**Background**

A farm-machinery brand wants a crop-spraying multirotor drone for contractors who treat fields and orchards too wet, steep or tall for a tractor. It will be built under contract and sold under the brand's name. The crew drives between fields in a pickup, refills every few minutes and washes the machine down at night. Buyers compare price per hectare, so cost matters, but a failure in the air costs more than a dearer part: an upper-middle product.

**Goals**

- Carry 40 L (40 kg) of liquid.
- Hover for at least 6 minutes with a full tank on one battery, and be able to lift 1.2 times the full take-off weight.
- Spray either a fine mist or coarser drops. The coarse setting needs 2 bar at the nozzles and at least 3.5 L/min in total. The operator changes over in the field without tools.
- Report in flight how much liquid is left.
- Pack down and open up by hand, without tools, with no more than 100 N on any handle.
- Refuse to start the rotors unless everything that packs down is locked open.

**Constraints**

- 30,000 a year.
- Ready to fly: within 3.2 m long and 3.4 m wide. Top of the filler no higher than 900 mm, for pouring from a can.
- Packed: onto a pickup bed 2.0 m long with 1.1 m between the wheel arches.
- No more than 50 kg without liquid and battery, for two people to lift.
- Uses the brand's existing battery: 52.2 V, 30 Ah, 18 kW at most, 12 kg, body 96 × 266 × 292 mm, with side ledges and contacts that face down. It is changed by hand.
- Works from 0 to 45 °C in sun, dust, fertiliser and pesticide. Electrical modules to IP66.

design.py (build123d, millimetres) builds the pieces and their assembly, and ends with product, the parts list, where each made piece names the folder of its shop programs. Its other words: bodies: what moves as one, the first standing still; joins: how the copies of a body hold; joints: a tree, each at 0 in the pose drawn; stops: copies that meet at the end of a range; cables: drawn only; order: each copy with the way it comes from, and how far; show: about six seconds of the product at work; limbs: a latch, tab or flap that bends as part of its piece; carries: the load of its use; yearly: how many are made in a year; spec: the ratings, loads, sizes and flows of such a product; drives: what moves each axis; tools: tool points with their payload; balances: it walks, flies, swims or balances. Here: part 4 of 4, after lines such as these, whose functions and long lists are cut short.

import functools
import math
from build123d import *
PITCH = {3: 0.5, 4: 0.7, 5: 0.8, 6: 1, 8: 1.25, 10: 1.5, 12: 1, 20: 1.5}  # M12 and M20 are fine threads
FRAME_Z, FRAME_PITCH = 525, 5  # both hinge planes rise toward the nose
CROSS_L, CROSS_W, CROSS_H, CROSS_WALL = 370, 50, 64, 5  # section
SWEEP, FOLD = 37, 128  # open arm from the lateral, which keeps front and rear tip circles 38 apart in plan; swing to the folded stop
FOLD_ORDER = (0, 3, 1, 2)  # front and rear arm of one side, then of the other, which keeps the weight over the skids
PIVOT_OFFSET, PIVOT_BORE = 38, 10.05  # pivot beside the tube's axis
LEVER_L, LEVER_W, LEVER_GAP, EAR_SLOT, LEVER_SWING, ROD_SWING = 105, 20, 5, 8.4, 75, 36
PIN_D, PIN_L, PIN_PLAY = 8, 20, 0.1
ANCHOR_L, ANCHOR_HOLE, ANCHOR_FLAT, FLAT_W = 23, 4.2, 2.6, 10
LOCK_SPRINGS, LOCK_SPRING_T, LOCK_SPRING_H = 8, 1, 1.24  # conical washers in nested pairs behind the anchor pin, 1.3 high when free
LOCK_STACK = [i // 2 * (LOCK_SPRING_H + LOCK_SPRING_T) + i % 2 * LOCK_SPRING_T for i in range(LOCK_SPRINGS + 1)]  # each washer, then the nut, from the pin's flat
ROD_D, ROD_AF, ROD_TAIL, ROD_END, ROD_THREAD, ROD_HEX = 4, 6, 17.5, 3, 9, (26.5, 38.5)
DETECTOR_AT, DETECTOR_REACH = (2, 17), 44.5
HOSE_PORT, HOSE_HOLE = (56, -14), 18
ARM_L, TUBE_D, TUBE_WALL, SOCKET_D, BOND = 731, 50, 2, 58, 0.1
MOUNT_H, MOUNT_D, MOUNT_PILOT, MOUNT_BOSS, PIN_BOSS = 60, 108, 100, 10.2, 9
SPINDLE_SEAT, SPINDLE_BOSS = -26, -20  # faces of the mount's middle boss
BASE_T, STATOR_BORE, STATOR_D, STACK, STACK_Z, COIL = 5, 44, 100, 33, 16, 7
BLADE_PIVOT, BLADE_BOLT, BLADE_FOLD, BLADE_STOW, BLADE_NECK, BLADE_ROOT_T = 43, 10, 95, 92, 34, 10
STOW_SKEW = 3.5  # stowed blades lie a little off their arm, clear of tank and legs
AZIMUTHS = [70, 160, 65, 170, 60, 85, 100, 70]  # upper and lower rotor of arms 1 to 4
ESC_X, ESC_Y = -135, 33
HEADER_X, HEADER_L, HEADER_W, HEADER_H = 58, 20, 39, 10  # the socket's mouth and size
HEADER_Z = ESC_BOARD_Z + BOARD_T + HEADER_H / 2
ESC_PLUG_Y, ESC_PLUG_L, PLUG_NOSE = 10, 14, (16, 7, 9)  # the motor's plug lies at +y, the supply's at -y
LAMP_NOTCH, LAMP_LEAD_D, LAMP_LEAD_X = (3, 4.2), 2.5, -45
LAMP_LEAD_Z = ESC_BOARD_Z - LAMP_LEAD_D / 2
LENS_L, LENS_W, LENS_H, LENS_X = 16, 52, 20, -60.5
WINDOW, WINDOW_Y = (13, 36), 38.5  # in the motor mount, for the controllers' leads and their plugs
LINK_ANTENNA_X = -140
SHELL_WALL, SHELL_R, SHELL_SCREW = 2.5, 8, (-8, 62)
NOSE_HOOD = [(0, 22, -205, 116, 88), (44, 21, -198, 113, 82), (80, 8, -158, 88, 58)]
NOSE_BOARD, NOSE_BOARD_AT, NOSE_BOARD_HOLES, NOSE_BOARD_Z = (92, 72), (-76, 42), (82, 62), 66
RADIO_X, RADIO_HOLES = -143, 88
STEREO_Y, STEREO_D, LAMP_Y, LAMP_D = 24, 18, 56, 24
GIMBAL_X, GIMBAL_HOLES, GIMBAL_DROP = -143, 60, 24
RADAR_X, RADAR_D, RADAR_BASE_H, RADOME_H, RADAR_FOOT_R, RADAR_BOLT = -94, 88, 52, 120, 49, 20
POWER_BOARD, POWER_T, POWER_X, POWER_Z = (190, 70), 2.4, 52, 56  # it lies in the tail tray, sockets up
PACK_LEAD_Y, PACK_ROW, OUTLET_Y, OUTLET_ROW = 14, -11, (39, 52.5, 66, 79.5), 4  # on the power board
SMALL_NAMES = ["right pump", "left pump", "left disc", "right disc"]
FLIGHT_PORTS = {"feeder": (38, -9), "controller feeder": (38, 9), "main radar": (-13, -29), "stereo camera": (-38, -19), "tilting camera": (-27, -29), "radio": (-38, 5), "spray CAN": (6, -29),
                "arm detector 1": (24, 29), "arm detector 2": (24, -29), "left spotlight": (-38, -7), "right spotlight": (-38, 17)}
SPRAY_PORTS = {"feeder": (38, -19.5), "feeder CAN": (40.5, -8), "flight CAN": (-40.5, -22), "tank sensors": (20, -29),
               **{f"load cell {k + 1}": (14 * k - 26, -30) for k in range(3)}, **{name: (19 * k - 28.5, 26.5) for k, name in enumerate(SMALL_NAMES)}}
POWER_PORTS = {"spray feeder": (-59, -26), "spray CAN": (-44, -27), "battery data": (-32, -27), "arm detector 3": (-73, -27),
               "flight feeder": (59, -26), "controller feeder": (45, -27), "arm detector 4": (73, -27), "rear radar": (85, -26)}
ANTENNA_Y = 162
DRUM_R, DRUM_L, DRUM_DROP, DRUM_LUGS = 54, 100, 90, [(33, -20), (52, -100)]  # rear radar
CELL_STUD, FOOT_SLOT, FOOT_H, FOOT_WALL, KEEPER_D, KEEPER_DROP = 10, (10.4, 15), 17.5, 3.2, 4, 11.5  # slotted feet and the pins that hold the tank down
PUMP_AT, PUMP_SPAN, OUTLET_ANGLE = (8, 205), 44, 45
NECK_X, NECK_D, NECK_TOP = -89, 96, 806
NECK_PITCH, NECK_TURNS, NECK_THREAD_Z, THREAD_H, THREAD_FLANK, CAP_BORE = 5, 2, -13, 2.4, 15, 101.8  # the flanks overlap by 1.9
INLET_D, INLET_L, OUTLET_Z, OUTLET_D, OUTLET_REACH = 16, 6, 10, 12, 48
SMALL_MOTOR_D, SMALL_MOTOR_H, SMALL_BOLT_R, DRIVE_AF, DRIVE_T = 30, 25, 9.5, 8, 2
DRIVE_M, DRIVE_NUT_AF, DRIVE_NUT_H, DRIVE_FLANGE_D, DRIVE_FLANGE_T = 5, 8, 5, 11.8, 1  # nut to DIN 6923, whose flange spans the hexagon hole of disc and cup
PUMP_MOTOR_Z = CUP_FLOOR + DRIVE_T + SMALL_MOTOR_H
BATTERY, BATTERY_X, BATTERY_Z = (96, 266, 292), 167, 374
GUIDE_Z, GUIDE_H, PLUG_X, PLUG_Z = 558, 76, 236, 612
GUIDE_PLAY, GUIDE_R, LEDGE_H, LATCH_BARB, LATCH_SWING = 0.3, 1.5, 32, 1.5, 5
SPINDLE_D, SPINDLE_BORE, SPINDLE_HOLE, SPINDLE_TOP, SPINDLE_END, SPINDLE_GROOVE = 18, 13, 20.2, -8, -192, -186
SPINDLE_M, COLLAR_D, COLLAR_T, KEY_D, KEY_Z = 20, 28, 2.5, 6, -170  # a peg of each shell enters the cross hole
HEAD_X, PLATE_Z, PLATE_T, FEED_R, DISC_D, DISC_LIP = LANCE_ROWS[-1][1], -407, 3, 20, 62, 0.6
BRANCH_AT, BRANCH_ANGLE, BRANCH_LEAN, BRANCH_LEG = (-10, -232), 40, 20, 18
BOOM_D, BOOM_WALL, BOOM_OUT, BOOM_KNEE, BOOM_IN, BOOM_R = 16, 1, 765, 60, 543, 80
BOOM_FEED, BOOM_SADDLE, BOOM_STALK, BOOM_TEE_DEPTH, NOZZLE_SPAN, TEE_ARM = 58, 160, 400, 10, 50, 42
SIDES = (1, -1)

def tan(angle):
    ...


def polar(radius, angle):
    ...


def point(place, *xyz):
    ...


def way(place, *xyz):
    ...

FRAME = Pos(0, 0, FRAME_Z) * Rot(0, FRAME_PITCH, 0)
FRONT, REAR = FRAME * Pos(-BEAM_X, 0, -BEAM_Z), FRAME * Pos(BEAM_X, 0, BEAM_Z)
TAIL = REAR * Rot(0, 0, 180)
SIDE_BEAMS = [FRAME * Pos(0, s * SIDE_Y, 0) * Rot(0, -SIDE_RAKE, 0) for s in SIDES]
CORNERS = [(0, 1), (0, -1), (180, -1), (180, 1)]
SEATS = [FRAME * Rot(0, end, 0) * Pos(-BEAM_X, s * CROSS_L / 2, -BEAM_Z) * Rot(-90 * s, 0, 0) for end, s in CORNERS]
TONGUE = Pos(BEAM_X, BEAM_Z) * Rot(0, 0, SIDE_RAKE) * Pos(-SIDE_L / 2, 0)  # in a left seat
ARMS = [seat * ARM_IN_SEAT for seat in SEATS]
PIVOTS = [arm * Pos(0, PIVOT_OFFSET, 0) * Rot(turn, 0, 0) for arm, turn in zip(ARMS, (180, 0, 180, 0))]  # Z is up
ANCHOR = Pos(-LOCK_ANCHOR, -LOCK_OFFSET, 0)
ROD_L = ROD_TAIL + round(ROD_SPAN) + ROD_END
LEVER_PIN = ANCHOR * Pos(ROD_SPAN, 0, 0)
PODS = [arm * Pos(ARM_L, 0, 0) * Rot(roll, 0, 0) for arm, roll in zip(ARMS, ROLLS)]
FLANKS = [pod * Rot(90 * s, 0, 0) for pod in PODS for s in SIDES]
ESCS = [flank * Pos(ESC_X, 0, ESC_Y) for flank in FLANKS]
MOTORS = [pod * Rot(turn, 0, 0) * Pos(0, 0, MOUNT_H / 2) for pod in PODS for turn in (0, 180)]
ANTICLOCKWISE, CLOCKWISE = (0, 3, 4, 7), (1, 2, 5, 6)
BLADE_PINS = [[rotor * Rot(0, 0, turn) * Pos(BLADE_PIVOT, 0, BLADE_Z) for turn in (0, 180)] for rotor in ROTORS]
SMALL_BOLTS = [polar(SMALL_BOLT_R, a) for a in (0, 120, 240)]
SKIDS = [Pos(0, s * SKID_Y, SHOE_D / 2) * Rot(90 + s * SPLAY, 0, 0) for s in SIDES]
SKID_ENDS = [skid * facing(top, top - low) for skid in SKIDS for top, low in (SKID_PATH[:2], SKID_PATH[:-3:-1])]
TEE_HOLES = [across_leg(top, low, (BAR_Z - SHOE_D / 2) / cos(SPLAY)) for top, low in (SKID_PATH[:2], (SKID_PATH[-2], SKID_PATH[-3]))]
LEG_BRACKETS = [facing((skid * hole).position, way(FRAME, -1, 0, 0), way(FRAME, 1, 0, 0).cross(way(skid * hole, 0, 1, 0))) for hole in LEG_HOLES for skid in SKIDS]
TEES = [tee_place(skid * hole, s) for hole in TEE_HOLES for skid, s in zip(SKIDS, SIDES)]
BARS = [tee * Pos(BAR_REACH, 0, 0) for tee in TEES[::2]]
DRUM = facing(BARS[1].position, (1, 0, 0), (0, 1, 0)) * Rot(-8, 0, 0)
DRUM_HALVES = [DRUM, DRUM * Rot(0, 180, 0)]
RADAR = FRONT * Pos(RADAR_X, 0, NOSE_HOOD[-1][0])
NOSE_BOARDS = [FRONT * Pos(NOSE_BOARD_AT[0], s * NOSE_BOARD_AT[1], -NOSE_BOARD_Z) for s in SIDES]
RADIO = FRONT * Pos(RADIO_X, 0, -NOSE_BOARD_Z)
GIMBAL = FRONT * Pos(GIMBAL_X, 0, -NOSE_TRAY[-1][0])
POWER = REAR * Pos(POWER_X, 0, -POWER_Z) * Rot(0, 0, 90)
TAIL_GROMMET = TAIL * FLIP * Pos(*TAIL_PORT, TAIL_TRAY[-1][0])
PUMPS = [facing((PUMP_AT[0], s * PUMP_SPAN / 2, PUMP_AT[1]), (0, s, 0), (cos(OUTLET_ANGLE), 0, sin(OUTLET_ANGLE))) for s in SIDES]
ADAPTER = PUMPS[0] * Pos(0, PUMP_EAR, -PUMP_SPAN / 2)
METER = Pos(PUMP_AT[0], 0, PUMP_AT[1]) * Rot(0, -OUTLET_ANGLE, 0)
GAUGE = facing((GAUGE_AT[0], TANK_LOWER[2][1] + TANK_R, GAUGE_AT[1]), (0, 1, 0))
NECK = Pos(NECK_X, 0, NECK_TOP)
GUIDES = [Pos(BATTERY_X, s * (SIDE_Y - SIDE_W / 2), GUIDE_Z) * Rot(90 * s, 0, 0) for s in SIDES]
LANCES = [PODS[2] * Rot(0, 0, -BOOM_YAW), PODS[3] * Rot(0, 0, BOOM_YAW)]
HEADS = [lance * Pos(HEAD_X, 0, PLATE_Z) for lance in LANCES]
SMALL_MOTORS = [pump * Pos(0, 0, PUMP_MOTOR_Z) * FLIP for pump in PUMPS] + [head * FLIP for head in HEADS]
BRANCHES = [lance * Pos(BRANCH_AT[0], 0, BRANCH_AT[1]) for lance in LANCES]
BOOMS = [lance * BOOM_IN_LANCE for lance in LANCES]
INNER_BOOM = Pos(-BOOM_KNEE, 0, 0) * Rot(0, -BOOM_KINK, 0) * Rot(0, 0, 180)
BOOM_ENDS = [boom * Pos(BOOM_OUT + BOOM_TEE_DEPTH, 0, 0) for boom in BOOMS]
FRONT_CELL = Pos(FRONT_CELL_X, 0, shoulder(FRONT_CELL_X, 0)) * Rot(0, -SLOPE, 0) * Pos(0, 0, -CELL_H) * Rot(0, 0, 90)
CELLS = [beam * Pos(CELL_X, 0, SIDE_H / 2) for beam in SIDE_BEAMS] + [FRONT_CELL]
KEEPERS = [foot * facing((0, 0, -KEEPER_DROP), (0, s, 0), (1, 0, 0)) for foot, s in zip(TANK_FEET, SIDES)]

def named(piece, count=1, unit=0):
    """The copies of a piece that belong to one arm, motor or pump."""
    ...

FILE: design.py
def one(piece, unit):
    return f"{piece}-{unit + 1}"


def kit(unit, counts):
    return [name for piece, count in counts.items() for name in named(piece, count, unit)]


def made(material, finish, *names, **more):
    return {name: {"folder": name.lower().replace(" ", "_"), "material": material, "finish": finish, **more} for name in names}


def bought(what, material, finish, grams, **more):
    return {"bought": what, "material": material, "finish": finish, "grams": grams, **more}


def standard(what, *names):
    return {name: {"bought": what, "finish": "stainless steel"} for name in names}


def thread(male, d, start, end):
    return {"male": male, "d": d, "pitch": PITCH[d], "from": start, "to": end}


BLACK, GREY, CAST = "black plastic", "#33363a plastic", "#26282b paint"
ROTOR_MOTOR = "frameless brushless outrunner motor 10033, 48 KV, 52 V 4000 W"
SMALL_MOTOR = "sealed brushless outrunner motor 2612, 260 KV, 52 V 120 W"
GIMBAL_UNIT = "tilting FPV camera with Ethernet video output, gimbal motor and encoder, 12 V 3 W"
COUPLING = "magnetic coupling, six poles, 0.3 N m: coated inner rotor 22 x 8 x 10 with two keyways, outer rotor 37 x 29 x 10"
RIVET = "blind rivet 4 x 10, dome, stainless A4 body and mandrel, grip 5 to 6.5"
SELECTOR = "three-way plug valve with detents, FKM seals and anti-drip check valve, for 8 mm hose"
PIECES = {
    **made("aluminium 6061-T6", "black anodised", "Front cross beam", "Rear cross beam", "Side beam", "Crossbar", "Skid", "Boom"),
    **made("aluminium 6061-T6", "black anodised", "Sprinkler spindle", threads=[thread(True, SPINDLE_M, (0, 0, SPINDLE_TOP), (0, 0, SPINDLE_BOSS - 1))]),
    **made("aluminium A380", CAST, "Left seat", "Right seat", "Arm root", "Motor mount", "Motor base", "Motor bell", "Blade adapter", "ESC case", "Leg bracket", "Pump housing"),
    **made("aluminium 5052-H32", "black anodised", "Blade clamp"),
    **made("steel DC01", "zinc steel", "Magnet cup"),
    **made("mild steel S235", "zinc steel", "Load cell bracket"),
    **made("stainless steel 420", "stainless steel", "Anchor pin", "Wear plate", "Lock lever"),
    **made("alloy steel 42CrMo4", "nickel", "Motor shaft"),
    **made("stainless steel 304", "stainless steel", "Lock rod", threads=[thread(True, 4, (0, 0, z), (0, 0, z + ROD_THREAD)) for z in (0, ROD_L - ROD_THREAD)]),
    **made("stainless steel 304", "stainless steel", "Lock pin", threads=[thread(False, 4, (-PIN_D / 2, 0, 0), (PIN_D / 2, 0, 0))]),
    **made("PA6-GF30", BLACK, "CCW blade", "CW blade"),
    **made("PA6-GF30", BLACK, "ESC bracket", "Tee half", "Tee back half", "Right battery guide", "Left battery guide", "Lance shell", "Lance back shell", "Sprinkler plate", "Boom tee", "Boom foot"),
    **made("PC-ABS", GREY, "Pod cover", "Nose hood", "Nose tray", "Tail hood", "Tail tray"),
    **made("ASA", GREY, "Radar base", "Radome", "Rear radome"),
    **made("PP-GF30", BLACK, "Pump casing", "Pump can", "Impeller"),
    **made("acetal (POM)", BLACK, "Friction plate", "Lower disc", "Upper disc"),
    **made("rubber EPDM", "black rubber", "Lever sleeve", "Skid shoe", "ESC seal"),
    **made("PC", "#e02020 plastic", "Red lens", folder="lamp_lens"),
    **made("PC", "#20d050 plastic", "Green lens", folder="lamp_lens"),
    **made("HDPE", "#d8d6d0 plastic", "Tank", "Tank foot", "Pump port"),
    **made("PP", BLACK, "Tank cap", "Strainer"),
    **made("FR4", "green", "ESC board", "Flight board", "Spray board", "Power board"),
    # Screws in metal, the lock rods, arm detectors and spindle nuts are set with threadlocker, which is not drawn
    **standard("ISO4762 M6x40", "Seat screw"),
    **standard("ISO4762 M5x12", "Beam screw", "Adapter screw", "Socket screw"),
    **standard("ISO4762 M5x10", "Bracket screw"),
    **standard("ISO4762 M5x16", "Motor screw", "Guide screw"),
    **standard("ISO4762 M5x35", "Leg screw"),
    **standard("ISO4762 M4x10", "Cover screw", "Shell screw", "Shelf screw"),
    **standard("ISO4762 M4x12", "Load cell screw"),
    **standard("ISO4762 M4x30", "Pump screw"),
    **standard("ISO4762 M4x40", "Tee screw"),
    **standard("ISO4762 M4x45", "ESC clamp screw"),
    **standard("ISO4762 M3x8", "Radar screw", "Small motor screw"),
    **standard("ISO4762 M3x16", "ESC screw", "Lance bolt"),
    **standard("TAPPING 2.9x9.5", "Rim screw", "Board screw", "Power board screw", "Radio screw", "Camera screw", "Radar foot screw", "Lance screw"),
    **standard("TAPPING 2.9x13", "Radome screw"),
    **standard("ISO7089 M10", "Pivot washer"),
    **standard("ISO7040 M10", "Pivot nut"),
    **standard("ISO10511 M4", "Tee nut", "Lock nut"),
    **standard("ISO10511 M3", "Lance nut"),
    **standard("ISO4035 M20x1.5", "Spindle nut"),
    **standard("ISO2338 4x10", "Motor pin"),
    **standard("ISO2338 3x32", "Pump spindle"),
    **standard("BEARING 6805", "Bearing outer ring", "Bearing inner ring"),  # sealed, clearance C3
    "Pump O-ring": {"bought": "ORING 44x2", "material": "rubber FKM", "finish": "black rubber"},
    "Inlet O-ring": {"bought": "ORING 15.5x2", "material": "rubber FKM", "finish": "black rubber"},
    "Spigot O-ring": {"bought": "ORING 9.5x1.5", "material": "rubber FKM", "finish": "black rubber"},
    "Circlip": bought("shaft circlip DIN 471 25 x 1.2, groove 23.9 x 1.3", "spring steel", "blackened spring steel", 1.8, flexible=True),
    "Blade bolt": bought("shoulder screw 10 x 16, M8, ISO 7379, 12.9, zinc flake to ISO 10683", "alloy steel 12.9", "zinc flake steel", 24.1, threads=[thread(True, 8, (0, 0, -2.8), (0, 0, -13))]),
    "Pivot bolt": bought("close-tolerance hexagon bolt M10 x 90, plain shank 73, A4-80", "stainless steel 316", "stainless steel", 66, threads=[thread(True, 10, (0, 0, -73), (0, 0, -90))]),
    "Drive nut": bought("flange nut DIN 6923 M5, plain face, A4, with locking patch", "stainless steel 316", "stainless steel", 2, threads=[thread(False, DRIVE_M, (0, 0, 0), (0, 0, DRIVE_NUT_H))]),
    "Lock spring": bought("conical spring washer DIN 6796 M4, 9 x 4.3 x 1, free height 1.3", "stainless spring steel", "stainless steel", 0.38),
    "Blade spring": bought("disc spring DIN 2093 B, 20 x 10.2 x 0.8, free height 1.35", "stainless spring steel", "stainless steel", 1.46),
    "Blade washer": bought("PTFE friction washer 10.2 x 22 x 1", "PTFE", "white plastic", 0.65),
    "Blade seat washer": bought("hardened washer 8.2 x 20 x 2, 45 HRC", "stainless steel 420", "stainless steel", 4),
    "Impeller bush": bought("plain bush 3 x 4.5 x 5, for running under water", "PPS", BLACK, 0.08),
    "Thrust bush": bought("flanged plain bush 3 x 4.5 x 5, flange 7.5, for running under water", "PPS", BLACK, 0.11),
    "Thrust washer": bought("ceramic washer 3.2 x 7 x 1", "alumina ceramic", "white plastic", 0.12),
    "Arm rivet": bought(RIVET, "stainless steel 316", "stainless steel", 1.1, set=True),
    "Rivet mandrel": bought(RIVET, "stainless steel 316", "stainless steel", 0.43, set=True),
    "Pump standoff": bought("hexagon standoff M4 x 60, female-female, 7 across flats, brass", "brass", "nickel", 20, threads=[thread(False, 4, (0, 0, 0), (0, 0, 10)), thread(False, 4, (0, 0, 60), (0, 0, 50))]),
    "Odd arm tube": bought("carbon fibre tube 50 x 2, 671 long, with an insulating glass ply at both ends, drilled for arms 1 and 3", "carbon fibre", "#17181a plastic", 315),
    "Even arm tube": bought("carbon fibre tube 50 x 2, 671 long, with an insulating glass ply at both ends, drilled for arms 2 and 4", "carbon fibre", "#17181a plastic", 315),
    "Stator": bought(ROTOR_MOTOR, "copper on silicon steel", "copper", 720),
    "Magnet ring": bought(ROTOR_MOTOR, "aluminium sleeve, steel yoke and NdFeB magnets", "black paint", 400),
    "Small motor stator": bought(SMALL_MOTOR, "aluminium and copper", "black anodised", 40, threads=[thread(False, 3, (x, y, 0), (x, y, 6.5)) for x, y in SMALL_BOLTS]),
    "Small motor rotor": bought(SMALL_MOTOR, "stainless steel", "grey anodised", 26, threads=[thread(True, 5, (0, 0, SMALL_MOTOR_H + DRIVE_T - 0.3), (0, 0, SMALL_MOTOR_H + 7.5))]),
    "Inner magnet": bought(COUPLING, "NdFeB", BLACK, 20),
    "Outer magnet": bought(COUPLING, "NdFeB", "nickel", 31),
    "Thermal pad": bought("thermal pad 32 x 44 x 2", "silicone", "grey rubber", 6.5),
    "ESC resin": bought("two-part silicone potting resin", "silicone", "grey rubber", 70),
    "ESC socket": bought("sealed right-angle connector socket, two keyed bays: 3 poles, and 2 poles with 2 signal pins, 60 V 80 A", "PBT and copper", BLACK, 16),
    "Phase plug": bought("sealed keyed latching connector plug, 3 poles, 60 V 80 A", "PBT and copper", BLACK, 8),
    "Supply plug": bought("sealed keyed latching connector plug, 2 poles with 2 signal pins, 60 V 80 A", "PBT and copper", BLACK, 7),
    "Red lamp": bought("sealed LED module, red, 12 V 1.5 W", "PC", "white plastic", 3),
    "Green lamp": bought("sealed LED module, green, 12 V 1.5 W", "PC", "white plastic", 3),
    "Sump filter": bought("filter element 16 x 32, stainless 50 mesh on a cage", "PP", "#2050c0 plastic", 2),
    "Tank pin": bought("ball detent pin 4 x 22 with knob", "stainless steel 316", "stainless steel", 6),
    "Cap gasket": bought("flat sealing ring 89 x 95 x 2", "rubber EPDM", "black rubber", 3),
    "Gauge bung": bought("tank sealing grommet for a 12 hole and an 8 stem", "rubber FKM", "black rubber", 1),
    "Cable sleeve": bought("flanged cable grommet for a 30 hole, bore 26, 50 long", "rubber EPDM", "black rubber", 12),
    "Hose grommet": bought("flanged grommet for an 18 hole, bore 9", "rubber EPDM", "black rubber", 2),
    "Root grommet": bought("flanged cable grommet for a 40 hole, bore 36", "rubber EPDM", "black rubber", 3),
    "Tail grommet": bought("flanged cable grommet for a 7 hole, bore 4", "rubber EPDM", "black rubber", 0.4),
    "Skid plug": bought("end plug for tube 25 x 2", "rubber EPDM", "black rubber", 4),
    "Cap vent": bought("snap-in breather valve 10 mm", "PP", BLACK, 2),
    "Battery": bought("lithium battery pack 14S, 52.22 V 30 Ah, with management board on CAN, protection, thermistor and power switch", "PC-ABS case", GREY, 12000),
    "Battery socket": bought("floating blade connector socket with guide pins, 6 power poles and a data blade, 60 V 350 A", "PBT and copper", BLACK, 160),
    "Cable fuse": bought("board fuse 80 A, 75 V DC, for soldering, opens within 0.5 s at 800 A", "alumina ceramic", "white plastic", 2),
    "Main radar": bought("phased-array radar module, 360 degrees, 12 V 15 W", "aluminium", "aluminium", 330, threads=[thread(False, 3, (s * RADAR_BOLT, 0, 0), (s * RADAR_BOLT, 0, 7)) for s in SIDES]),
    "Rear radar": bought("rear and downward radar module, 12 V 4 W", "aluminium", "aluminium", 150),
    "Radio module": bought("radio link and RTK receiver module with Ethernet video input and stop output, 12 V 6 W", "aluminium", "aluminium", 70),
    "Stereo camera": bought("binocular vision sensor with its own depth processor, 12 V 3 W", "aluminium and glass", "black anodised", 70),
    "Spotlight": bought("LED spotlight 12 V 5 W", "aluminium and glass", "aluminium", 25),
    "Camera yoke": bought(GIMBAL_UNIT, "aluminium", "black anodised", 45),
    "Camera": bought(GIMBAL_UNIT, "aluminium and glass", "black anodised", 35),
    "Satellite antenna": bought("RTK helix antenna, stud M12 x 1", "ASA", GREY, 35, threads=[thread(True, 12, (0, 0, 0), (0, 0, -8))]),
    "Link antenna": bought("clip-on stub antenna 2.4 and 5.8 GHz for 50 mm tube", "ASA", BLACK, 15),
    "Arm detector": bought("inductive proximity sensor M5, 12 V, range 3 mm on aluminium", "stainless steel", "stainless steel", 8, threads=[thread(True, 5, (0, 0, 0), (0, 0, DETECTOR_REACH))]),
    "Load cell": bought("beam load sensor 50 kg, strain gauge", "stainless steel", "stainless steel", 55),
    "Level gauge": bought("push-in liquid level sensor, barbed stem 8 mm, 12 V", "PP", BLACK, 12),
    "Flow meter": bought("two-channel electromagnetic flow meter, 12 V, 12 L/min, snap-on ports for 12 mm O-ring spigots", "PP", BLACK, 90),
    "Spray adapter": bought("potted cable junction with clip, 5 sockets", "PBT", BLACK, 30),
    "Branch valve": bought(SELECTOR, "PP", BLACK, 7),
    "Valve plug": bought(SELECTOR, "acetal (POM)", BLACK, 3),
    "Feed saddle": bought("clamp-on saddle for 16 mm tube, barb for 8 mm hose", "PP", BLACK, 18),
    "Saddle nozzle": bought("clamp-on saddle for 16 mm tube with 015 spray nozzle", "PP", BLACK, 22),
    "Stalk nozzle": bought("clamp-on saddle for 16 mm tube with bent 015 spray nozzle", "PP", BLACK, 30),
    "Nozzle": bought("snap-on spray nozzle body for a 12 mm O-ring spigot, with check valve and 015 tip, 0.5 L/min at 2 bar", "PP", BLACK, 18),
}

SEAT_NAMES = ["Right seat-1", "Left seat-1", "Left seat-2", "Right seat-2"]
TUBE_NAMES = ["Odd arm tube-1", "Even arm tube-1", "Odd arm tube-2", "Even arm tube-2"]
LENS_NAMES = named("Red lens", 4) + named("Green lens", 4)
LAMP_NAMES = named("Red lamp", 4) + named("Green lamp", 4)
BLADE_NAMES = [named("CCW blade", 2, ANTICLOCKWISE.index(m)) if m in ANTICLOCKWISE else named("CW blade", 2, CLOCKWISE.index(m)) for m in range(8)]
ROTOR_NAMES = [f"{level} rotor {k + 1}" for k in range(4) for level in ("upper", "lower")]
bodies, joins, joints, stops, drives = {"frame": ["Front cross beam-1"]}, [], [], [], []


def hinge(name, on, place, axis=(0, 0, 1), **more):
    joints.append({"name": name, "type": "hinge", "on": on, "moves": name, "at": place.position, "axis": way(place, *axis), **more})


def stop(joint, at, *between):
    stops.append({"joint": joint, "at": at, "between": between})


def stowed(k):
    """Adapters across arm k, and all four blades laid back along it."""
    pose = {}
    for m in (2 * k, 2 * k + 1):
        pose |= {ROTOR_NAMES[m]: 90 - AZIMUTHS[m] + STOW_SKEW * (-1) ** k, f"blade {2 * m + 1}": BLADE_STOW, f"blade {2 * m + 2}": -BLADE_STOW}
    return pose


def ready_to_fold(k):
    """Unlocked and stowed, with the arms that go before it folded."""
    before = {}
    for earlier in FOLD_ORDER[:FOLD_ORDER.index(k)]:
        before |= ready_to_fold(earlier) | {f"arm {earlier + 1}": FOLD}
    return before | {f"lock lever {k + 1}": LEVER_SWING, f"lock rod {k + 1}": ROD_SWING} | stowed(k)


for k, place in enumerate(ARMS):
    arm, rod, lever = f"arm {k + 1}", f"lock rod {k + 1}", f"lock lever {k + 1}"
    root, tube, seat = one("Arm root", k), TUBE_NAMES[k], SEAT_NAMES[k]
    bodies[arm] = [tube, *LENS_NAMES[2 * k:2 * k + 2], *LAMP_NAMES[2 * k:2 * k + 2], *kit(k, {
        "Arm root": 1, "Wear plate": 1, "Root grommet": 1, "Arm rivet": 4, "Rivet mandrel": 4, "Motor mount": 1, "Pod cover": 2, "Cover screw": 4, "Motor base": 2, "Motor pin": 2, "Motor screw": 8, "Stator": 2, "Bearing outer ring": 4,
        "ESC case": 2, "ESC bracket": 2, "ESC board": 2, "Thermal pad": 2, "ESC seal": 2, "ESC socket": 2, "ESC resin": 2, "Phase plug": 2, "Supply plug": 2, "ESC screw": 8, "ESC clamp screw": 4})]
    bodies[arm] += named("Link antenna", 1, k) if k < 2 else kit(k, {"Small motor stator": 1, "Small motor screw": 3}) + named("Spigot O-ring", 2, k - 1) + kit(k - 2, {
        "Sprinkler spindle": 1, "Spindle nut": 1, "Lance shell": 1, "Lance back shell": 1, "Lance screw": 2, "Lance bolt": 4, "Lance nut": 4, "Branch valve": 1, "Sprinkler plate": 1,
        "Boom": 1, "Feed saddle": 1, "Saddle nozzle": 1, "Stalk nozzle": 1, "Boom foot": 1, "Boom tee": 1, "Nozzle": 2})
    bodies[rod], bodies[lever] = kit(k, {"Lock rod": 1, "Anchor pin": 1, "Lock pin": 1, "Lock spring": LOCK_SPRINGS, "Lock nut": 1}), kit(k, {"Lock lever": 1, "Lever sleeve": 1})
    hinge(arm, "frame", place * Pos(0, PIVOT_OFFSET, 0), range=[0, FOLD], after=ready_to_fold(k), holds_by=[one("Friction plate", 2 * k), root])
    hinge(rod, "frame", place * ANCHOR, (0, 0, -1), range=[0, ROD_SWING], after={lever: LEVER_SWING}, holds_by="hand")
    hinge(lever, rod, place * LEVER_PIN, (0, 0, -1), range=[0, LEVER_SWING], holds_by=[one("Lock lever", k), one("Wear plate", k)])
    for at in (0, FOLD):
        stop(arm, at, root, seat)
    stop(rod, ROD_SWING, one("Lock rod", k), seat)
    stop(lever, 0, one("Lock lever", k), tube)
    stop(lever, LEVER_SWING, one("Lock lever", k), one("Lock rod", k))
    joins += [[tube, root, "glue"], [tube, one("Motor mount", k), "glue"], [one("Lever sleeve", k), one("Lock lever", k), "press"],
              [one("Wear plate", k), root, "glue"], [one("Root grommet", k), root, "press"]]

for m, rotor in enumerate(ROTOR_NAMES):
    bodies[rotor] = kit(m, {"Motor bell": 1, "Magnet ring": 1, "Motor shaft": 1, "Bearing inner ring": 2, "Circlip": 1, "Blade adapter": 1, "Adapter screw": 4,
                            "Blade seat washer": 2, "Blade washer": 4, "Blade clamp": 1, "Blade spring": 2, "Blade bolt": 2})
    hinge(rotor, f"arm {m // 2 + 1}", MOTORS[m])
    drives.append({"joint": rotor, "by": [one("Stator", m), one("Magnet ring", m)], "rated": 10, "peak": 15, "speed": 11700})  # 77 A at 0.2 N m/A; the rotor asks that at 1950 rpm
    for i, blade in enumerate(BLADE_NAMES[m]):
        name = f"blade {2 * m + i + 1}"
        bodies[name] = [blade]
        hinge(name, rotor, BLADE_PINS[m][i], range=[-BLADE_FOLD, BLADE_FOLD], holds_by=[one("Blade washer", 4 * m + 2 * i), blade])
        for s in SIDES:
            stop(name, s * BLADE_FOLD, blade, one("Blade adapter", m))
    joins += [[one("Stator", m), one("Motor base", m), "glue"], [one("Magnet ring", m), one("Motor bell", m), "glue"], [one("Motor shaft", m), one("Motor bell", m), "press"],
              [one("Motor pin", m), one("Motor mount", m // 2), "press"], [one("Circlip", m), one("Motor shaft", m), "snap"],
              [LENS_NAMES[m], one("ESC bracket", m), "glue"], [one("Thermal pad", m), one("ESC case", m), "glue"], [one("ESC bracket", m), TUBE_NAMES[m // 2], "clamp"]]
    joins += [[ring, one("Motor shaft", m), "press"] for ring in named("Bearing inner ring", 2, m)]
    joins += [[LAMP_NAMES[m], one("ESC bracket", m), "glue"], [one("ESC socket", m), one("ESC board", m), "solder"], [one("Cable fuse", m), "Power board-1", "solder"], [one("ESC seal", m), one("ESC socket", m), "press"],
              [one("ESC resin", m), one("ESC case", m), "glue"], *[[one(plug, m), one("ESC socket", m), "snap"] for plug in ("Phase plug", "Supply plug")]]

for n, name in enumerate(SMALL_NAMES):
    load = {"Magnet cup": 1, "Outer magnet": 1, "Inner magnet": 1, "Impeller": 1, "Impeller bush": 1, "Thrust bush": 1} if n < 2 else {"Lower disc": 1, "Upper disc": 1}
    bodies[name] = kit(n, {"Small motor rotor": 1, "Drive nut": 1}) + kit(n % 2, load)
    hinge(name, "frame" if n < 2 else f"arm {n + 1}", SMALL_MOTORS[n])
    drives.append({"joint": name, "by": [one("Small motor stator", n), one("Small motor rotor", n)], "rated": 0.1, "peak": 0.2, "speed": 66000 if n < 2 else 72000})

for n in range(2):
    bodies[f"selector {n + 1}"] = [one("Valve plug", n)]
    hinge(f"selector {n + 1}", f"arm {n + 3}", BRANCHES[n], (0, 1, 0), holds_by=[one("Branch valve", n), one("Valve plug", n)])
    joins += [[one("Pump port", n), "Tank-1", "weld"], ["Sump filter-1", one("Pump port", n), "press"], [one("Tank pin", n), one("Tank foot", n), "snap"]]
    joins += [[one(a, n), one(b, n), how] for a, b, how in (
        ("Impeller", "Inner magnet", "overmould"), ("Outer magnet", "Magnet cup", "glue"), ("Pump spindle", "Pump can", "press"), ("Upper disc", "Lower disc", "weld"),
        ("Impeller bush", "Impeller", "press"), ("Thrust bush", "Impeller", "press"),
        *[(half, held, "clamp") for half in ("Lance shell", "Lance back shell") for held in ("Sprinkler spindle", "Boom")],
        ("Feed saddle", "Boom", "clamp"), ("Saddle nozzle", "Boom", "clamp"), ("Stalk nozzle", "Boom", "clamp"), ("Boom tee", "Boom", "glue"), ("Boom foot", "Boom", "glue"))]
    joins += [[nozzle, one("Boom tee", n), "snap"] for nozzle in named("Nozzle", 2, n)] + [[shoe, one("Skid", n), "press"] for shoe in named("Skid shoe", 2, n)]
    joins += [["Flow meter-1", one("Pump casing", n), "snap"], [one("Link antenna", n), TUBE_NAMES[n], "clamp"], [one("Rear radome", n), "Crossbar-2", "clamp"]]
    joins += [[one("Cable sleeve", n), ("Front cross beam-1", "Rear cross beam-1")[n], "press"], [one("Hose grommet", n), SEAT_NAMES[n + 2], "press"]]
    joins += [[end, one("Skid", n), "press"] for end in named("Skid plug", 2, n)]
joins += [["Radome-1", "Radar base-1", "glue"], ["Tail grommet-1", "Tail tray-1", "press"], ["Gauge bung-1", "Tank-1", "press"], ["Level gauge-1", "Gauge bung-1", "press"], ["Cap vent-1", "Tank cap-1", "snap"], ["Spray adapter-1", "Pump standoff-1", "clamp"]]
joins += [join for n in range(3) for join in ([one("Tank foot", n), "Tank-1", "weld"], [one("Tank foot", n), one("Load cell", n), "rests"])]

LATCH_X = -BATTERY[0] / 2 - GUIDE_PLAY - 1.3
battery_latch = {"name": "latch", "of": "Left battery guide-1", "box": [[LATCH_X - 4, -GUIDE_H / 2 - 50, -1], [LATCH_X + 6, -GUIDE_H / 2 - 0.2, 52]],
                 "at": point(GUIDES[1], LATCH_X, -GUIDE_H / 2, 25), "axis": [0, -1, 0], "range": [0, LATCH_SWING]}
bodies |= {"camera tilt": ["Camera-1"], "cap": ["Tank cap-1", "Cap vent-1"], "battery": ["Battery-1"]}
hinge("camera tilt", "frame", GIMBAL * Pos(0, 0, -GIMBAL_DROP), (0, 1, 0), range=[-90, 15])
drives.append({"joint": "camera tilt", "by": ["Camera yoke-1", "Camera-1"], "rated": 0.03, "peak": 0.06, "speed": 90})
joints += [{"name": "cap", "type": "screw", "on": "frame", "moves": "cap", "at": NECK.position, "axis": [0, 0, 1], "pitch": NECK_PITCH, "range": [0, 1620], "comes_out": True},
           {"name": "battery", "type": "slide", "on": "frame", "moves": "battery", "at": [BATTERY_X, 0, GUIDE_Z], "axis": [0, 0, 1], "range": [0, 260], "comes_out": True,
            "holds_by": "hand", "after": {"latch": LATCH_SWING}}]  # latched when home, carried by its handle above that
stop("battery", 0, "Battery-1", "Right battery guide-1")

# Rails: 52 V, 345 A at most, from the pack through its socket and two plugged leads of 35 mm2 to the power board, where a diode clamps surges. The pack's
#   switch and management board cut every drive, and report cells and charge by the data lead; the remote's stop key silences the motors' bus, and an open arm detector blocks the motors.
# 52 V, 77 A peak, fused at 80 A: power board to each ESC board, by a flat cable of two 6 mm2 cores and the pair of the motors' own CAN bus (27 A in hover), plugged at
#   both ends; three 4 mm2 phases from a second plug to the stator. Each ESC board lights its own arm lamp.
# 52 V, 10 A, fused: power board to spray board, which drives both pump motors (tank cable, adapter) and both disc motors, and reads
#   flow meter, level gauge and load cells.
# 12 V, 4.5 A, from the power board's first converter, with a fuse at each socket: rear radar, rear arm detectors, and by the right side beam and the flight
#   board main radar, cameras, radio, spotlights and front arm detectors. These, the spray board and the pack share the second CAN bus.
# 12 V, 1 A, from its second converter, by a feeder of its own: the flight controller alone, which draws on both 12 V rails through diodes.
# The tilting camera's video goes straight to the radio module, by an Ethernet lead.
# Phases and signal leads lie in braided sleeves, each drawn as one round strand
# Hoses 8 x 1 are pushed over their spigots and held by ear clips; drawn to the spigot's end
CORE_D, PAIR_D, PHASES_D, PACK_LEAD_D = 4.5, 2.5, 8.5, 11.5  # over the insulation
STRANDS = [(CORE_D, -1, "red rubber"), (PAIR_D, 0, "black rubber"), (CORE_D, 1, "black rubber")]
SLACK_X, SLACK_R, SLACK_PITCH, SLACK_TURNS = 110, 17, 100, 4  # a loose coil in each arm tube holds 150 of slack, and folding draws 90
cables = []


def cable(d, *stretches, finish="black rubber"):
    """Each stretch is (body, place, corners...); the corners are rounded to a little over three diameters."""
    corners = [(body, point(place, *xyz)) for body, place, *points in stretches for xyz in points]
    legs = [b[1] - a[1] for a, b in zip(corners, corners[1:])]
    reach = [0, *(3.3 * d * tan(a.get_angle(b) / 2) for a, b in zip(legs, legs[1:])), 0]
    fits = [min(1, leg.length / max(a + b, 0.001)) for leg, a, b in zip(legs, reach, reach[1:])]
    through = [[*corners[0], legs[0].normalized()]]
    for i, (body, at) in enumerate(corners[1:-1], 1):
        for s, leg in ((-1, legs[i - 1].normalized()), (1, legs[i].normalized())):
            spot = at + leg * (s * reach[i] * min(fits[i - 1:i + 1]))
            if (spot - through[-1][1]).length > 1 and (spot - corners[-1][1]).length > 1:
                through.append([body, spot, leg])
    cables.append({"d": d, "finish": finish, "through": through + [[*corners[-1], legs[-1].normalized()]]})


def at_seat(k, *points):
    """Corners at seat k, given as for a left seat."""
    return ("frame", SEATS[k], *[(u, -CORNERS[k][1] * y, v) for u, y, v in points])


def in_tongue(b, v):
    return tuple(point(TONGUE, 8, b, v))


def through_arm(k, y, lane, phase):
    """In through the root's grommet, then round the inside of the tube from the angle phase."""
    coil = [(SLACK_X + SLACK_PITCH * a / 360, *polar(SLACK_R, phase + a)) for a in range(0, 360 * SLACK_TURNS + 1, 60)]
    return (f"arm {k + 1}", ARMS[k], *[(x, y, -CORNERS[k][1] * z) for x, y, z in [(0, y, lane), (70, y, lane), *coil]])


def backward(*stretches):
    return [(body, place, *points[::-1]) for body, place, *points in stretches[::-1]]


def plug(board, port):
    """From a socket straight away from its board."""
    place, ports, rise = {"flight": (NOSE_BOARDS[0], FLIGHT_PORTS, 36), "spray": (NOSE_BOARDS[1], SPRAY_PORTS, 36), "power": (POWER, POWER_PORTS, POWER_Z)}[board]
    return ("frame", place, (*ports[port], POWER_T), (*ports[port], rise))


def into_beam(k, y, lane, u=18):
    """Through the slot of a cross beam, y beside its middle on the side of seat k."""
    return at_seat(k, (-CROSS_W / 2 - 14, lane, y - CROSS_L / 2), (u, lane, y - CROSS_L / 2))


def to_side_beam(k, lane):
    return at_seat(k, (18, lane, 34), (70, 18 + lane / 2, 9), in_tongue(6 + lane / 2, 9))


def supply_run(k, i, side, off):
    """One strand, off beside the middle of its flat cable, from the power board to controller i of arm k, which lies on that side of the pod."""
    rear, front = (3, 2, 2, 3)[k], k < 2
    y, u, lane = OUTLET_Y[3 - i if front else i] - CROSS_L / 2, (8.5, 13.2)[i], (9.5 if front else -9.5) + off
    socket = OUTLET_ROW - POWER_X + off
    run = [at_seat(rear, (socket, POWER_Z - POWER_T, y), (socket, lane, y), (u, lane, y))]
    if front:
        v = 20.5 - 5 * i
        run += [at_seat(rear, (u, lane, 50 - 8 * i), (70, 17 + off, v), in_tongue(off - 8, v))]
        off = -off  # the rear seats stand upside down
        run += [at_seat(k, in_tongue(off - 8, v), (70, 17 + off, v), (48 - 10 * i, 12 + off, v + 1))]
    else:
        run += [at_seat(k, (u, lane, 22))]
    beside, lane = side * (-1) ** (k + 1), side * (off if front else -off) - ESC_PLUG_Y
    return run + [through_arm(k, 7 * beside, off, 90 + beside * (5 * off - 90)),
                  (f"arm {k + 1}", FLANKS[2 * k + i], (-180, lane + 6 * i, -9), (-23, lane + 6 * i, -9), (-23, lane, WINDOW_Y - 2), (PLUG_END + 5, lane, PLUG_OUT), (PLUG_END, lane, PLUG_OUT))]


PLUG_END, PLUG_OUT = ESC_X + HEADER_X + ESC_PLUG_L, ESC_Y + HEADER_Z
for m, flank in enumerate(FLANKS):
    k, i = divmod(m, 2)
    for d, place, colour in STRANDS:
        cable(d, *supply_run(k, i, SIDES[i], place * (CORE_D + PAIR_D) / 2), finish=colour)
    cable(PHASES_D, (f"arm {k + 1}", flank, (PLUG_END, ESC_PLUG_Y, PLUG_OUT), (PLUG_END + 6, ESC_PLUG_Y, PLUG_OUT), (-38, ESC_PLUG_Y, WINDOW_Y), (4, ESC_PLUG_Y, WINDOW_Y - 2),
                     (4, MOUNT_H / 2 + STACK_Z - COIL, WINDOW_Y - 2)))
    cable(LAMP_LEAD_D, (f"arm {k + 1}", ESCS[m], (LAMP_LEAD_X, 0, LAMP_LEAD_Z), (LENS_X + 5, 0, LAMP_LEAD_Z)))

for s, colour in zip(SIDES, ("black rubber", "red rubber")):
    cable(PACK_LEAD_D, ("frame", REAR, (-CROSS_W / 2, s * 6, 0), (CROSS_W / 2 - 5, s * 6, 0)), ("frame", POWER, (s * PACK_LEAD_Y, PACK_ROW, POWER_Z), (s * PACK_LEAD_Y, PACK_ROW, POWER_T)), finish=colour)
cable(3, ("frame", REAR, (-CROSS_W / 2, 0, 9), (CROSS_W / 2 + 20, 0, 9)), *backward(plug("power", "battery data")))

RADIO_TOP = 16 - NOSE_BOARD_Z
for front, rear, s, side, board in ((0, 3, 1, "right", "flight"), (1, 2, -1, "left", "spray")):
    n, pump, arm = rear - 2, PUMPS[front], f"arm {rear + 1}"
    # feeder: the right one to the flight board, the left one to the spray board
    cable(4, plug("power", f"{board} feeder"), into_beam(rear, 59, 0), to_side_beam(rear, 0), *backward(plug(board, "feeder"), into_beam(front, 59, 0), to_side_beam(front, 0)))
    # satellite antenna's coax
    cable(2.5, ("frame", FRONT, (RADIO_X, s * 32, RADIO_TOP), (RADIO_X, s * 32, 6), (-40, s * 48, 6), (17.5, s * 48, 6)), to_side_beam(front, 6), *backward(to_side_beam(rear, 6)),
          ("frame", REAR, (-17.5, s * ANTENNA_Y, -6), (0, s * ANTENNA_Y, 4), (0, s * ANTENNA_Y, CROSS_H / 2 - 8)))
    # link antenna's coax
    cable(2.5, ("frame", FRONT, (RADIO_X, s * 24, RADIO_TOP), (RADIO_X, s * 24, -12), (-40, s * 52, -12), (11, s * 52, -12)), at_seat(front, (11, -12, 16)), through_arm(front, 0, -12, 270),
          (f"arm {front + 1}", PODS[front], (LINK_ANTENNA_X, 0, -12), (LINK_ANTENNA_X, 0, -TUBE_D / 2)))
    for k in (front, rear):  # arm detectors
        cable(2.5, plug("flight" if k < 2 else "power", f"arm detector {k + 1}"), into_beam(k, 73, 7, DETECTOR_AT[0]), at_seat(k, (*DETECTOR_AT, -30), (*DETECTOR_AT, 0)))
    # disc motor
    cable(4, plug("spray", f"{side} disc"), into_beam(front, 40, -6), to_side_beam(front, -6),
          at_seat(rear, in_tongue(3, 9), (70, 15, 10), (52, 12, 14)), through_arm(rear, 0, 12, 90),
          (arm, PODS[rear], (-170, 7, 13), (-18, 6, 12), (-4.2, 0, 0), (-4.2, 0, SPINDLE_END - 6)),
          (arm, LANCES[n], (-24, -5, -232), (-58, -13, -345), (HEAD_X, -13, -385), (HEAD_X, -13, PLATE_Z)))
    # hoses: flow meter to the branch valve, and from there to disc and boom
    span, valve = s * (PUMP_SPAN / 2 + OUTLET_Z), BRANCHES[n] * Rot(0, BRANCH_LEAN, 0)
    cable(8, ("frame", METER, (OUTLET_REACH + 24, span, 0), (OUTLET_REACH + 38, span, 0)), ("frame", Pos(), (66, s * 50, 470), (98, s * 158, 555), (98, s * 158, 654), (165, s * 158, 654)),
          at_seat(rear, (*HOSE_PORT, -27), (*HOSE_PORT, 16)), through_arm(rear, 0, -12, 270),
          (arm, PODS[rear], (-170, 0, 13), (2.2, 0, 15), (2.2, 0, SPINDLE_END - 7)), (arm, valve, (0, 0, BRANCH_LEG)))
    cable(8, (arm, valve, (0, 0, -BRANCH_LEG), (0, 0, -50)), (arm, HEADS[n], (2, FEED_R, 34), (0, FEED_R, PLATE_T + 11)))
    cable(8, (arm, BRANCHES[n] * Rot(0, 180 - BRANCH_ANGLE, 0), (0, 0, 28), (0, 0, 43)), (arm, BOOMS[n], (BOOM_FEED, 0, 50), (BOOM_FEED, 0, 28)))
    # pump motor, spotlight, side load cell
    cable(3, ("frame", ADAPTER, (0, 10, s * 20), (0, 10, s * 120)), ("frame", pump, (-SMALL_BOLT_R, 0, 98), (-SMALL_BOLT_R, 0, PUMP_MOTOR_Z)))
    cable(2.5, ("frame", FRONT, (NOSE_HOOD[0][2] + 16, s * LAMP_Y, 0), (-160, s * LAMP_Y, 0)), *backward(plug("flight", f"{side} spotlight")))
    cable(2.5, ("frame", CELLS[front], (-28, -s * 8, 4), (-28, -s * 23, 0), (-50, -s * 20, -20), (-205, -s * 20, -35)), ("frame", FRONT, (48, s * 100, -5), (44, s * 5, -5), (-42, s * 5, -5)),
          *backward(plug("spray", f"load cell {front + 1}")))

cable(2.5, plug("power", "spray CAN"), into_beam(2, 45, -3), to_side_beam(2, -3), *backward(plug("spray", "feeder CAN"), into_beam(1, 46, -3), to_side_beam(1, -3)))
cable(3, plug("power", "controller feeder"), into_beam(3, 45, -4), to_side_beam(3, -4), *backward(plug("flight", "controller feeder"), into_beam(0, 46, -4), to_side_beam(0, -4)))
cable(2.5, ("frame", FRONT_CELL, (8, 0, 6), (22, 0, 6)), ("frame", FRONT, (42, 8, 20), (40, 0, 6), (-54, 0, 6)), *backward(plug("spray", "load cell 3")))
for y, port in ((4, "right pump"), (0, "left pump"), (-4, "tank sensors")):  # the three strands of the tank's cable
    cable(4, plug("spray", port), ("frame", FRONT, (-50, y, 0), (58, y, 0)), ("frame", Pos(), (-224, y, 326), (-144, y, 248), (-40, y, 236), (-28, y, 150)),
          ("frame", ADAPTER, (-20, 42, y), (0, 38, y), (0, 13, y)))
cable(3, ("frame", ADAPTER, (13, 6, 0), (50, 6, 0)), ("frame", METER, (50, 0, -12)))
cable(3, ("frame", ADAPTER, (8, 8, 20), (8, 8, 150)), ("frame", GAUGE, (0, 0, 26), (0, 0, 10)))
cable(4, plug("flight", "main radar"), ("frame", RADAR, (0, 0, -50), (0, 0, RADAR_BASE_H + 6)))
cable(3, plug("flight", "stereo camera"), ("frame", FRONT, (-130, 12, 0), (NOSE_HOOD[0][2] + 26, 12, 0)))
cable(2, plug("flight", "tilting camera"), ("frame", GIMBAL, (18, 0, 42), (18, 0, 7), (0, 0, 7), (0, 0, 0)))
cable(2, ("frame", RADIO, (0, -8, 16), (0, -8, 28)), ("frame", GIMBAL, (18, -3, 40), (18, -3, 7), (0, -3, 7), (0, -3, 0)))  # video
cable(3, plug("flight", "radio"), ("frame", FRONT, (RADIO_X, 8, -32), (RADIO_X, 8, RADIO_TOP)))
cable(3, plug("flight", "spray CAN"), *backward(plug("spray", "flight CAN")))

cable(4, plug("power", "rear radar"), ("frame", TAIL_GROMMET, (0, 0, -70), (0, 0, 22)), ("frame", SKIDS[0] * TEE_HOLES[1], (16, 230, 0), (20, 30, 0)),
      ("frame", BARS[1], (-120, 16, 0), (-56, 16, 0)), ("frame", DRUM, (36, 46, 0), (0, 46, 0), (0, 17, 0), (0, 5, 13), (0, -16, 13), (0, DRUM_R - DRUM_DROP - SHELL_WALL - 15, 4)))


def put(names, place=Pos(), heading=(0, 0, 1), travel=60):
    return {"put": [names] if isinstance(names, str) else names, "from": way(place, *heading), "travel": travel}


def group(name, first, *steps):
    return {"group": name, "steps": [{"put": [first]}, *steps]}


BELOW, AHEAD, BEHIND = (0, 0, -1), (-1, 0, 0), (1, 0, 0)


def beam_end_steps(k):
    return [put(SEAT_NAMES[k], SEATS[k]), put(named("Seat screw", 4, k), SEATS[k], travel=130), put(one("Arm detector", k), SEATS[k], travel=110)]


def motor_steps(m):
    """Each bearing is pressed on by its inner ring, while its outer ring slides into the base."""
    at, rings = MOTORS[m], [[one(f"Bearing {ring} ring", 2 * m + i) for ring in ("outer", "inner")] for i in range(2)]
    return [group(f"bell {m}", one("Motor bell", m), put(one("Motor shaft", m), at, travel=90), put(rings[1], at, BELOW, 80), put(one("Magnet ring", m), at, BELOW, 80)),
            group(f"motor {m}", one("Motor base", m), put(one("Stator", m), at), put(f"@bell {m}", at, travel=80), put(rings[0], at, BELOW), put(one("Circlip", m), at, BELOW))]


def esc_steps(m):
    at = ESCS[m]
    return [group(f"esc board {m}", one("ESC board", m), put(one("ESC socket", m), at), put(one("ESC seal", m), at, BEHIND)),
            group(f"esc {m}", one("ESC case", m), *[put(names, at, BELOW) for names in (one("Thermal pad", m), f"@esc board {m}", one("ESC bracket", m), named("ESC screw", 4, m))],
                  put(LAMP_NAMES[m], at), put(LENS_NAMES[m], at), {"put": [one("ESC resin", m)], "in_place": "poured"})]


def arm_steps(k):
    pod, pair, rivets = PODS[k], (2 * k, 2 * k + 1), [kit(4 * k + i, {"Arm rivet": 1, "Rivet mandrel": 1}) for i in range(4)]
    steps = [put(one("Link antenna", k), pod, BEHIND, 120)] * (k < 2) + [put(one("Arm root", k), pod, AHEAD, 100), put(one("Motor mount", k), pod, BEHIND, 80)]
    steps += [put(one("Root grommet", k), pod, AHEAD), {"put": [one("Wear plate", k)], "path": [way(ARMS[k], 5, 0, 0), way(ARMS[k], 0, -60, 0)]}]
    steps += [put(rivet, place, (0, 0, s)) for rivet, place, s in zip(rivets, (ARMS[k], ARMS[k], pod, pod), SIDES * 2)]
    steps += [put(one("Sprinkler spindle", k - 2), pod, BELOW), put(one("Spindle nut", k - 2), pod)] * (k > 1)
    for m in pair:
        steps += [put(one("Motor pin", m), MOTORS[m]), put(f"@motor {m}", MOTORS[m], travel=180), put(named("Motor screw", 4, m), MOTORS[m], travel=120), put(f"@esc {m}", ESCS[m])]
    for m in pair:
        steps += [{"put": kit(m, {"Phase plug": 1, "Supply plug": 1}), "path": [way(ESCS[m], PLUG_NOSE[2] + 1, 0, 0), way(ESCS[m], 0, 0, 60)]}]
        steps += [put(named("ESC clamp screw", 2, m), ESCS[m], travel=120), put(one("Pod cover", m), FLANKS[m], travel=100), put(named("Cover screw", 2, m), FLANKS[m])]
    return [*(step for m in pair for step in motor_steps(m) + esc_steps(m)), group(f"arm {k}", TUBE_NAMES[k], *steps)]


def hinge_steps(k):
    at, drawn = ARMS[k], 3  # the rod is drawn back through its pin while washers and nut go on
    onto_tail = [{"put": [name], "path": [way(at, ANCHOR_FLAT + LOCK_STACK[i] + drawn - ROD_TAIL - 0.1, 0, 0), way(at, 0, 30, 0), way(at, 110, 0, 0)],
                  "aside": {one("Lock rod", k): way(at, drawn, 0, 0)}}
                 for i, name in enumerate(kit(k, {"Lock spring": LOCK_SPRINGS, "Lock nut": 1}))]
    return [put(one("Anchor pin", k), SEATS[k], (0, CORNERS[k][1], 0)), put(one("Lock rod", k), at, BEHIND), *onto_tail,
            put(f"@arm {k}", at, BEHIND, 120), put(named("Friction plate", 2, k), at, (0, 1, 0)), put(one("Pivot bolt", k), PIVOTS[k], travel=110),
            put(one("Pivot washer", k), PIVOTS[k], BELOW, 30), put(one("Pivot nut", k), PIVOTS[k], BELOW, 30),
            group(f"lever {k}", one("Lock lever", k), put(one("Lock pin", k), at), put(one("Lever sleeve", k), at, BEHIND)), put(f"@lever {k}", at, BEHIND)]


def blade_steps(m):
    at, washers = MOTORS[m], named("Blade washer", 4, m)
    return [put(names, at, travel=100) for names in (one("Blade adapter", m), named("Adapter screw", 4, m), named("Blade seat washer", 2, m), washers[::2], BLADE_NAMES[m], washers[1::2], one("Blade clamp", m),
                                                     named("Blade spring", 2, m), named("Blade bolt", 2, m))]


def small_motor(n):
    return [one("Small motor stator", n), one("Small motor rotor", n)]


def sprinkler_steps(n):
    at, boom, inner = LANCES[n], BOOMS[n], BOOMS[n] * INNER_BOOM
    return [group(f"head {n}", one("Sprinkler plate", n), put(small_motor(n + 2), at, BELOW), put(named("Small motor screw", 3, n + 2), at),
                  put(one("Upper disc", n), at, BELOW), put(one("Lower disc", n), at, BELOW), put(one("Drive nut", n + 2), at, BELOW)),
            group(f"boom {n}", one("Boom", n), put(one("Feed saddle", n), boom, BEHIND, BOOM_OUT), *[put(one(piece, n), inner, BEHIND, BOOM_IN) for piece in ("Saddle nozzle", "Stalk nozzle", "Boom foot")],
                  put(one("Boom tee", n), boom, BEHIND), *[put(name, boom, (0, s, 0)) for i, s in enumerate(SIDES, 2 * n) for name in (one("Spigot O-ring", i + 2), one("Nozzle", i))]),
            put(one("Lance back shell", n), at, (0, 1, 0)),
            *[put(names, at, (0, -1, 0)) for names in (kit(n, {"Branch valve": 1, "Valve plug": 1}), f"@head {n}", f"@boom {n}", one("Lance shell", n), kit(n, {"Lance screw": 2, "Lance bolt": 4}))],
            put(named("Lance nut", 4, n), at, (0, 1, 0))]


def pump_steps(n):
    at = PUMPS[n]
    return [group(f"impeller {n}", one("Impeller", n), put(one("Inner magnet", n), at),  # the magnet is laid in the impeller's mould, not fitted here
                  put(one("Impeller bush", n), at), put(one("Thrust bush", n), at, BELOW)),
            group(f"can {n}", one("Pump can", n), *[put(names, at, BELOW) for names in (one("Pump spindle", n), one("Pump O-ring", n), f"@impeller {n}", one("Thrust washer", n))]),
            group(f"pump drive {n}", one("Pump housing", n), put(small_motor(n), at, BELOW), put(named("Small motor screw", 3, n), at),
                  *[put(one(piece, n), at, BELOW) for piece in ("Magnet cup", "Drive nut", "Outer magnet")])]


def landing_gear_steps():
    steps = []
    for n, s in enumerate(SIDES):
        steps += [group(f"skid {n}", one("Skid", n), {"put": named("Skid shoe", 2, n), "along": one("Skid", n)}, *[put(one("Skid plug", e), SKID_ENDS[e]) for e in (2 * n, 2 * n + 1)]),
                  {"put": [f"@skid {n}"], "path": [[-8, -s * 25, 0], [0, 0, -600]]}]
    for n, at in enumerate(LEG_BRACKETS):
        steps += [put(one("Leg bracket", n), at), put([one("Leg screw", n), *named("Bracket screw", 2, n)], at)]
    for n, at in enumerate(TEES):
        steps += [put(one("Tee back half", n), at, BELOW)] + [put(one("Crossbar", n // 2), at)] * (n % 2 == 0)
        steps += [put(one("Tee half", n), at), put(named("Tee screw", 2, n), at), put(named("Tee nut", 2, n), at, BELOW)]
    return steps + [put("Rear radome-1", DRUM), put("Rear radar-1", DRUM, BELOW), put("Rear radome-2", DRUM, BELOW), *[put(named("Radome screw", 2, n), at) for n, at in enumerate(DRUM_HALVES)]]


order = [
    {"put": ["Front cross beam-1"]}, *beam_end_steps(0), *beam_end_steps(1),
    put("Load cell bracket-1", FRONT, BEHIND), put(named("Shelf screw", 2), FRONT, BEHIND),
    put(named("Side beam", 2), SIDE_BEAMS[0], BEHIND, 80),
    group("rear end", "Rear cross beam-1", *beam_end_steps(2), *beam_end_steps(3)), put("@rear end", SIDE_BEAMS[0], BEHIND, 80),
    *[put(named("Beam screw", 8, n), heading=(0, s, 0)) for n, s in enumerate(SIDES)],
    *[put(names, at) for n, at in enumerate(CELLS) for names in (one("Load cell", n), named("Load cell screw", 2, n))],
    *[step for n, at in enumerate((FRONT, TAIL)) for step in (put(one("Cable sleeve", n), at, AHEAD), put(one("Hose grommet", n), SEATS[n + 2], BELOW))],
    put("Battery socket-1", REAR, AHEAD), put(named("Socket screw", 2), REAR, AHEAD), put(named("Satellite antenna", 2), REAR),
    *[step for k in range(4) for step in arm_steps(k) + hinge_steps(k)],
    *[step for m in range(8) for step in blade_steps(m)],
    *sprinkler_steps(0), *sprinkler_steps(1), *landing_gear_steps(),
    *[put(names, at, travel=110) for n, (at, side) in enumerate(zip(GUIDES, ("Right", "Left"))) for names in (f"{side} battery guide-1", named("Guide screw", 4, n))],
    group("nose tray", "Nose tray-1", put(["Flight board-1", "Spray board-1", "Radio module-1"], FRONT, travel=90), put(named("Board screw", 8) + named("Radio screw", 2), FRONT, travel=90),
          put(["Stereo camera-1", *named("Spotlight", 2)], FRONT), put(["Camera yoke-1", "Camera-1"], FRONT, BELOW), put(named("Camera screw", 2), FRONT, BELOW)),
    group("radar", "Radar base-1", put("Main radar-1", FRONT), put(named("Radar screw", 2), FRONT, BELOW, 80), put("Radome-1", FRONT, travel=130)),
    group("power board", "Power board-1", put(named("Cable fuse", 8), REAR)),
    group("tail tray", "Tail tray-1", put("@power board", REAR, travel=90), put(named("Power board screw", 6), REAR, travel=90), put("Tail grommet-1", REAR, BELOW)),
    # the harness is plugged in from above once the trays are on, before the hoods
    put("@nose tray", FRONT, BELOW), put("Nose hood-1", FRONT), {"put": ["@tail tray"], "path": [way(REAR, 0, 0, -36), way(REAR, 14, 0, -10), way(REAR, 110, 0, -10)]}, put("Tail hood-1", REAR),
    *[put(named("Shell screw", 2, n), FRAME, (0, 0, s)) for n, s in enumerate(SIDES * 2)], put(named("Rim screw", 4), FRAME),
    put("@radar", FRONT), put(named("Radar foot screw", 3), FRONT, travel=190),
    *pump_steps(0), *pump_steps(1),
    group("tank", "Tank-1", put(named("Tank foot", 3), heading=BELOW), put("Gauge bung-1", GAUGE), put("Level gauge-1", GAUGE, travel=90),
          *[put(one(piece, n), at) for n, at in enumerate(PUMPS) for piece in ("Pump port", "Inlet O-ring")], put("Pump casing-1", PUMPS[0]), put("Sump filter-1", PUMPS[1]),
          put("Spray adapter-1", ADAPTER, (0, 1, 0)), put(named("Pump standoff", 2), PUMPS[1], travel=90), put("Pump casing-2", PUMPS[1]),
          *[put(names, at, travel=90) for n, at in enumerate(PUMPS) for names in (f"@can {n}", f"@pump drive {n}", named("Pump screw", 2, n))],
          put(named("Spigot O-ring", 2), METER, BEHIND), put("Flow meter-1", METER, BEHIND), put("Cap gasket-1"), put("Strainer-1", travel=90), put("Cap gasket-2"),
          put("Tank cap-1", travel=28) | {"lead": NECK_PITCH, "at": NECK.position}, put("Cap vent-1")),
    {"put": ["@tank"], "path": [way(CELLS[0], 0, 0, FOOT_H), [0, 0, 600]]}, *[put(one("Tank pin", n), at) for n, at in enumerate(KEEPERS)], put("Battery-1", travel=460),
]

RUNNING = {name: 1440 * (1 if m in ANTICLOCKWISE else -1) * (-1) ** m for m, name in enumerate(ROTOR_NAMES)} | {name: 2880 for name in SMALL_NAMES}
AFT = {"lower rotor 3": 90, "lower rotor 4": -90}
STOWED = {name: angle for k in range(4) for name, angle in stowed(k).items()}

product = {
    "name": "Coaxial crop-spraying drone, 40 L",
    "yearly": 30000,
    "pieces": PIECES,
    "bodies": bodies,
    "joins": joins,
    "joints": joints,
    "stops": stops,
    "limbs": [battery_latch],
    "drives": drives,
    "tools": [{"on": "Tank-1", "at": [NECK_X, 0, FRAME_Z], "payload_kg": 40}],
    "balances": True,
    "cables": cables,
    "order": order,
    "carries": [{"on": ["Tank-1"], "newtons": 400}],
    "show": [
        {"move": {name: angle + STOWED.get(name, 0) + AFT.get(name, 0) for name, angle in RUNNING.items()} | {"camera tilt": -60}, "light": True, "seconds": 3.5, "steady": True},
        {"move": {f"blade {n}": STOWED[f"blade {n}"] for n in range(1, 17)} | {f"lock lever {k}": LEVER_SWING for k in (1, 2, 3, 4)}, "seconds": 0.5},
        {"move": {f"lock rod {k}": ROD_SWING for k in (1, 2, 3, 4)}, "seconds": 0.3},
        *[{"move": {f"arm {k + 1}": FOLD} | {name: RUNNING[name] + STOWED[name] for name in AFT if name in stowed(k)}, "seconds": 0.5} for k in FOLD_ORDER],
    ],
    "spec": {
        "grams": 50800,
        # 92 kg hover at 1450 rpm, 8.2 N m and 215 A, for 7.6 minutes; the controller limits the eight rotors together to the pack's 18 kW, which lift 126 kg
        "volts": 52.2, "watts": 18000, "ip": 66,  # of the modules, not the shells: the controllers are potted, the other boards dip-coated, and all plugs sealed
        # four 015 tips take 2 L/min, at which the pump's 2.4 bar leave 2 at the boom
        "flows": [{"of": "water", "bar": 2, "in": point(PUMPS[0], 0, 3.8, -4), "out": point(METER, OUTLET_REACH + 22, PUMP_SPAN / 2 + OUTLET_Z, 0), "bore": 3},
                  *[{"of": "water", "bar": 2, "in": point(BRANCHES[0] * Rot(0, BRANCH_LEAN, 0), 0, 0, 16), "out": point(BRANCHES[0] * Rot(0, leg, 0), 0, 0, 16),
                     "open": {"selector 1": turn}, "shut": {"selector 1": 60 - turn}, "bore": 4} for leg, turn in ((180 - BRANCH_ANGLE, 0), (180 + BRANCH_LEAN, 60))],
                  {"of": "water", "bar": 2, "in": point(BOOMS[0], BOOM_FEED, 0, 26), "out": point(BOOM_ENDS[0], 0, NOZZLE_SPAN, -24), "bore": 4}],
    },
}
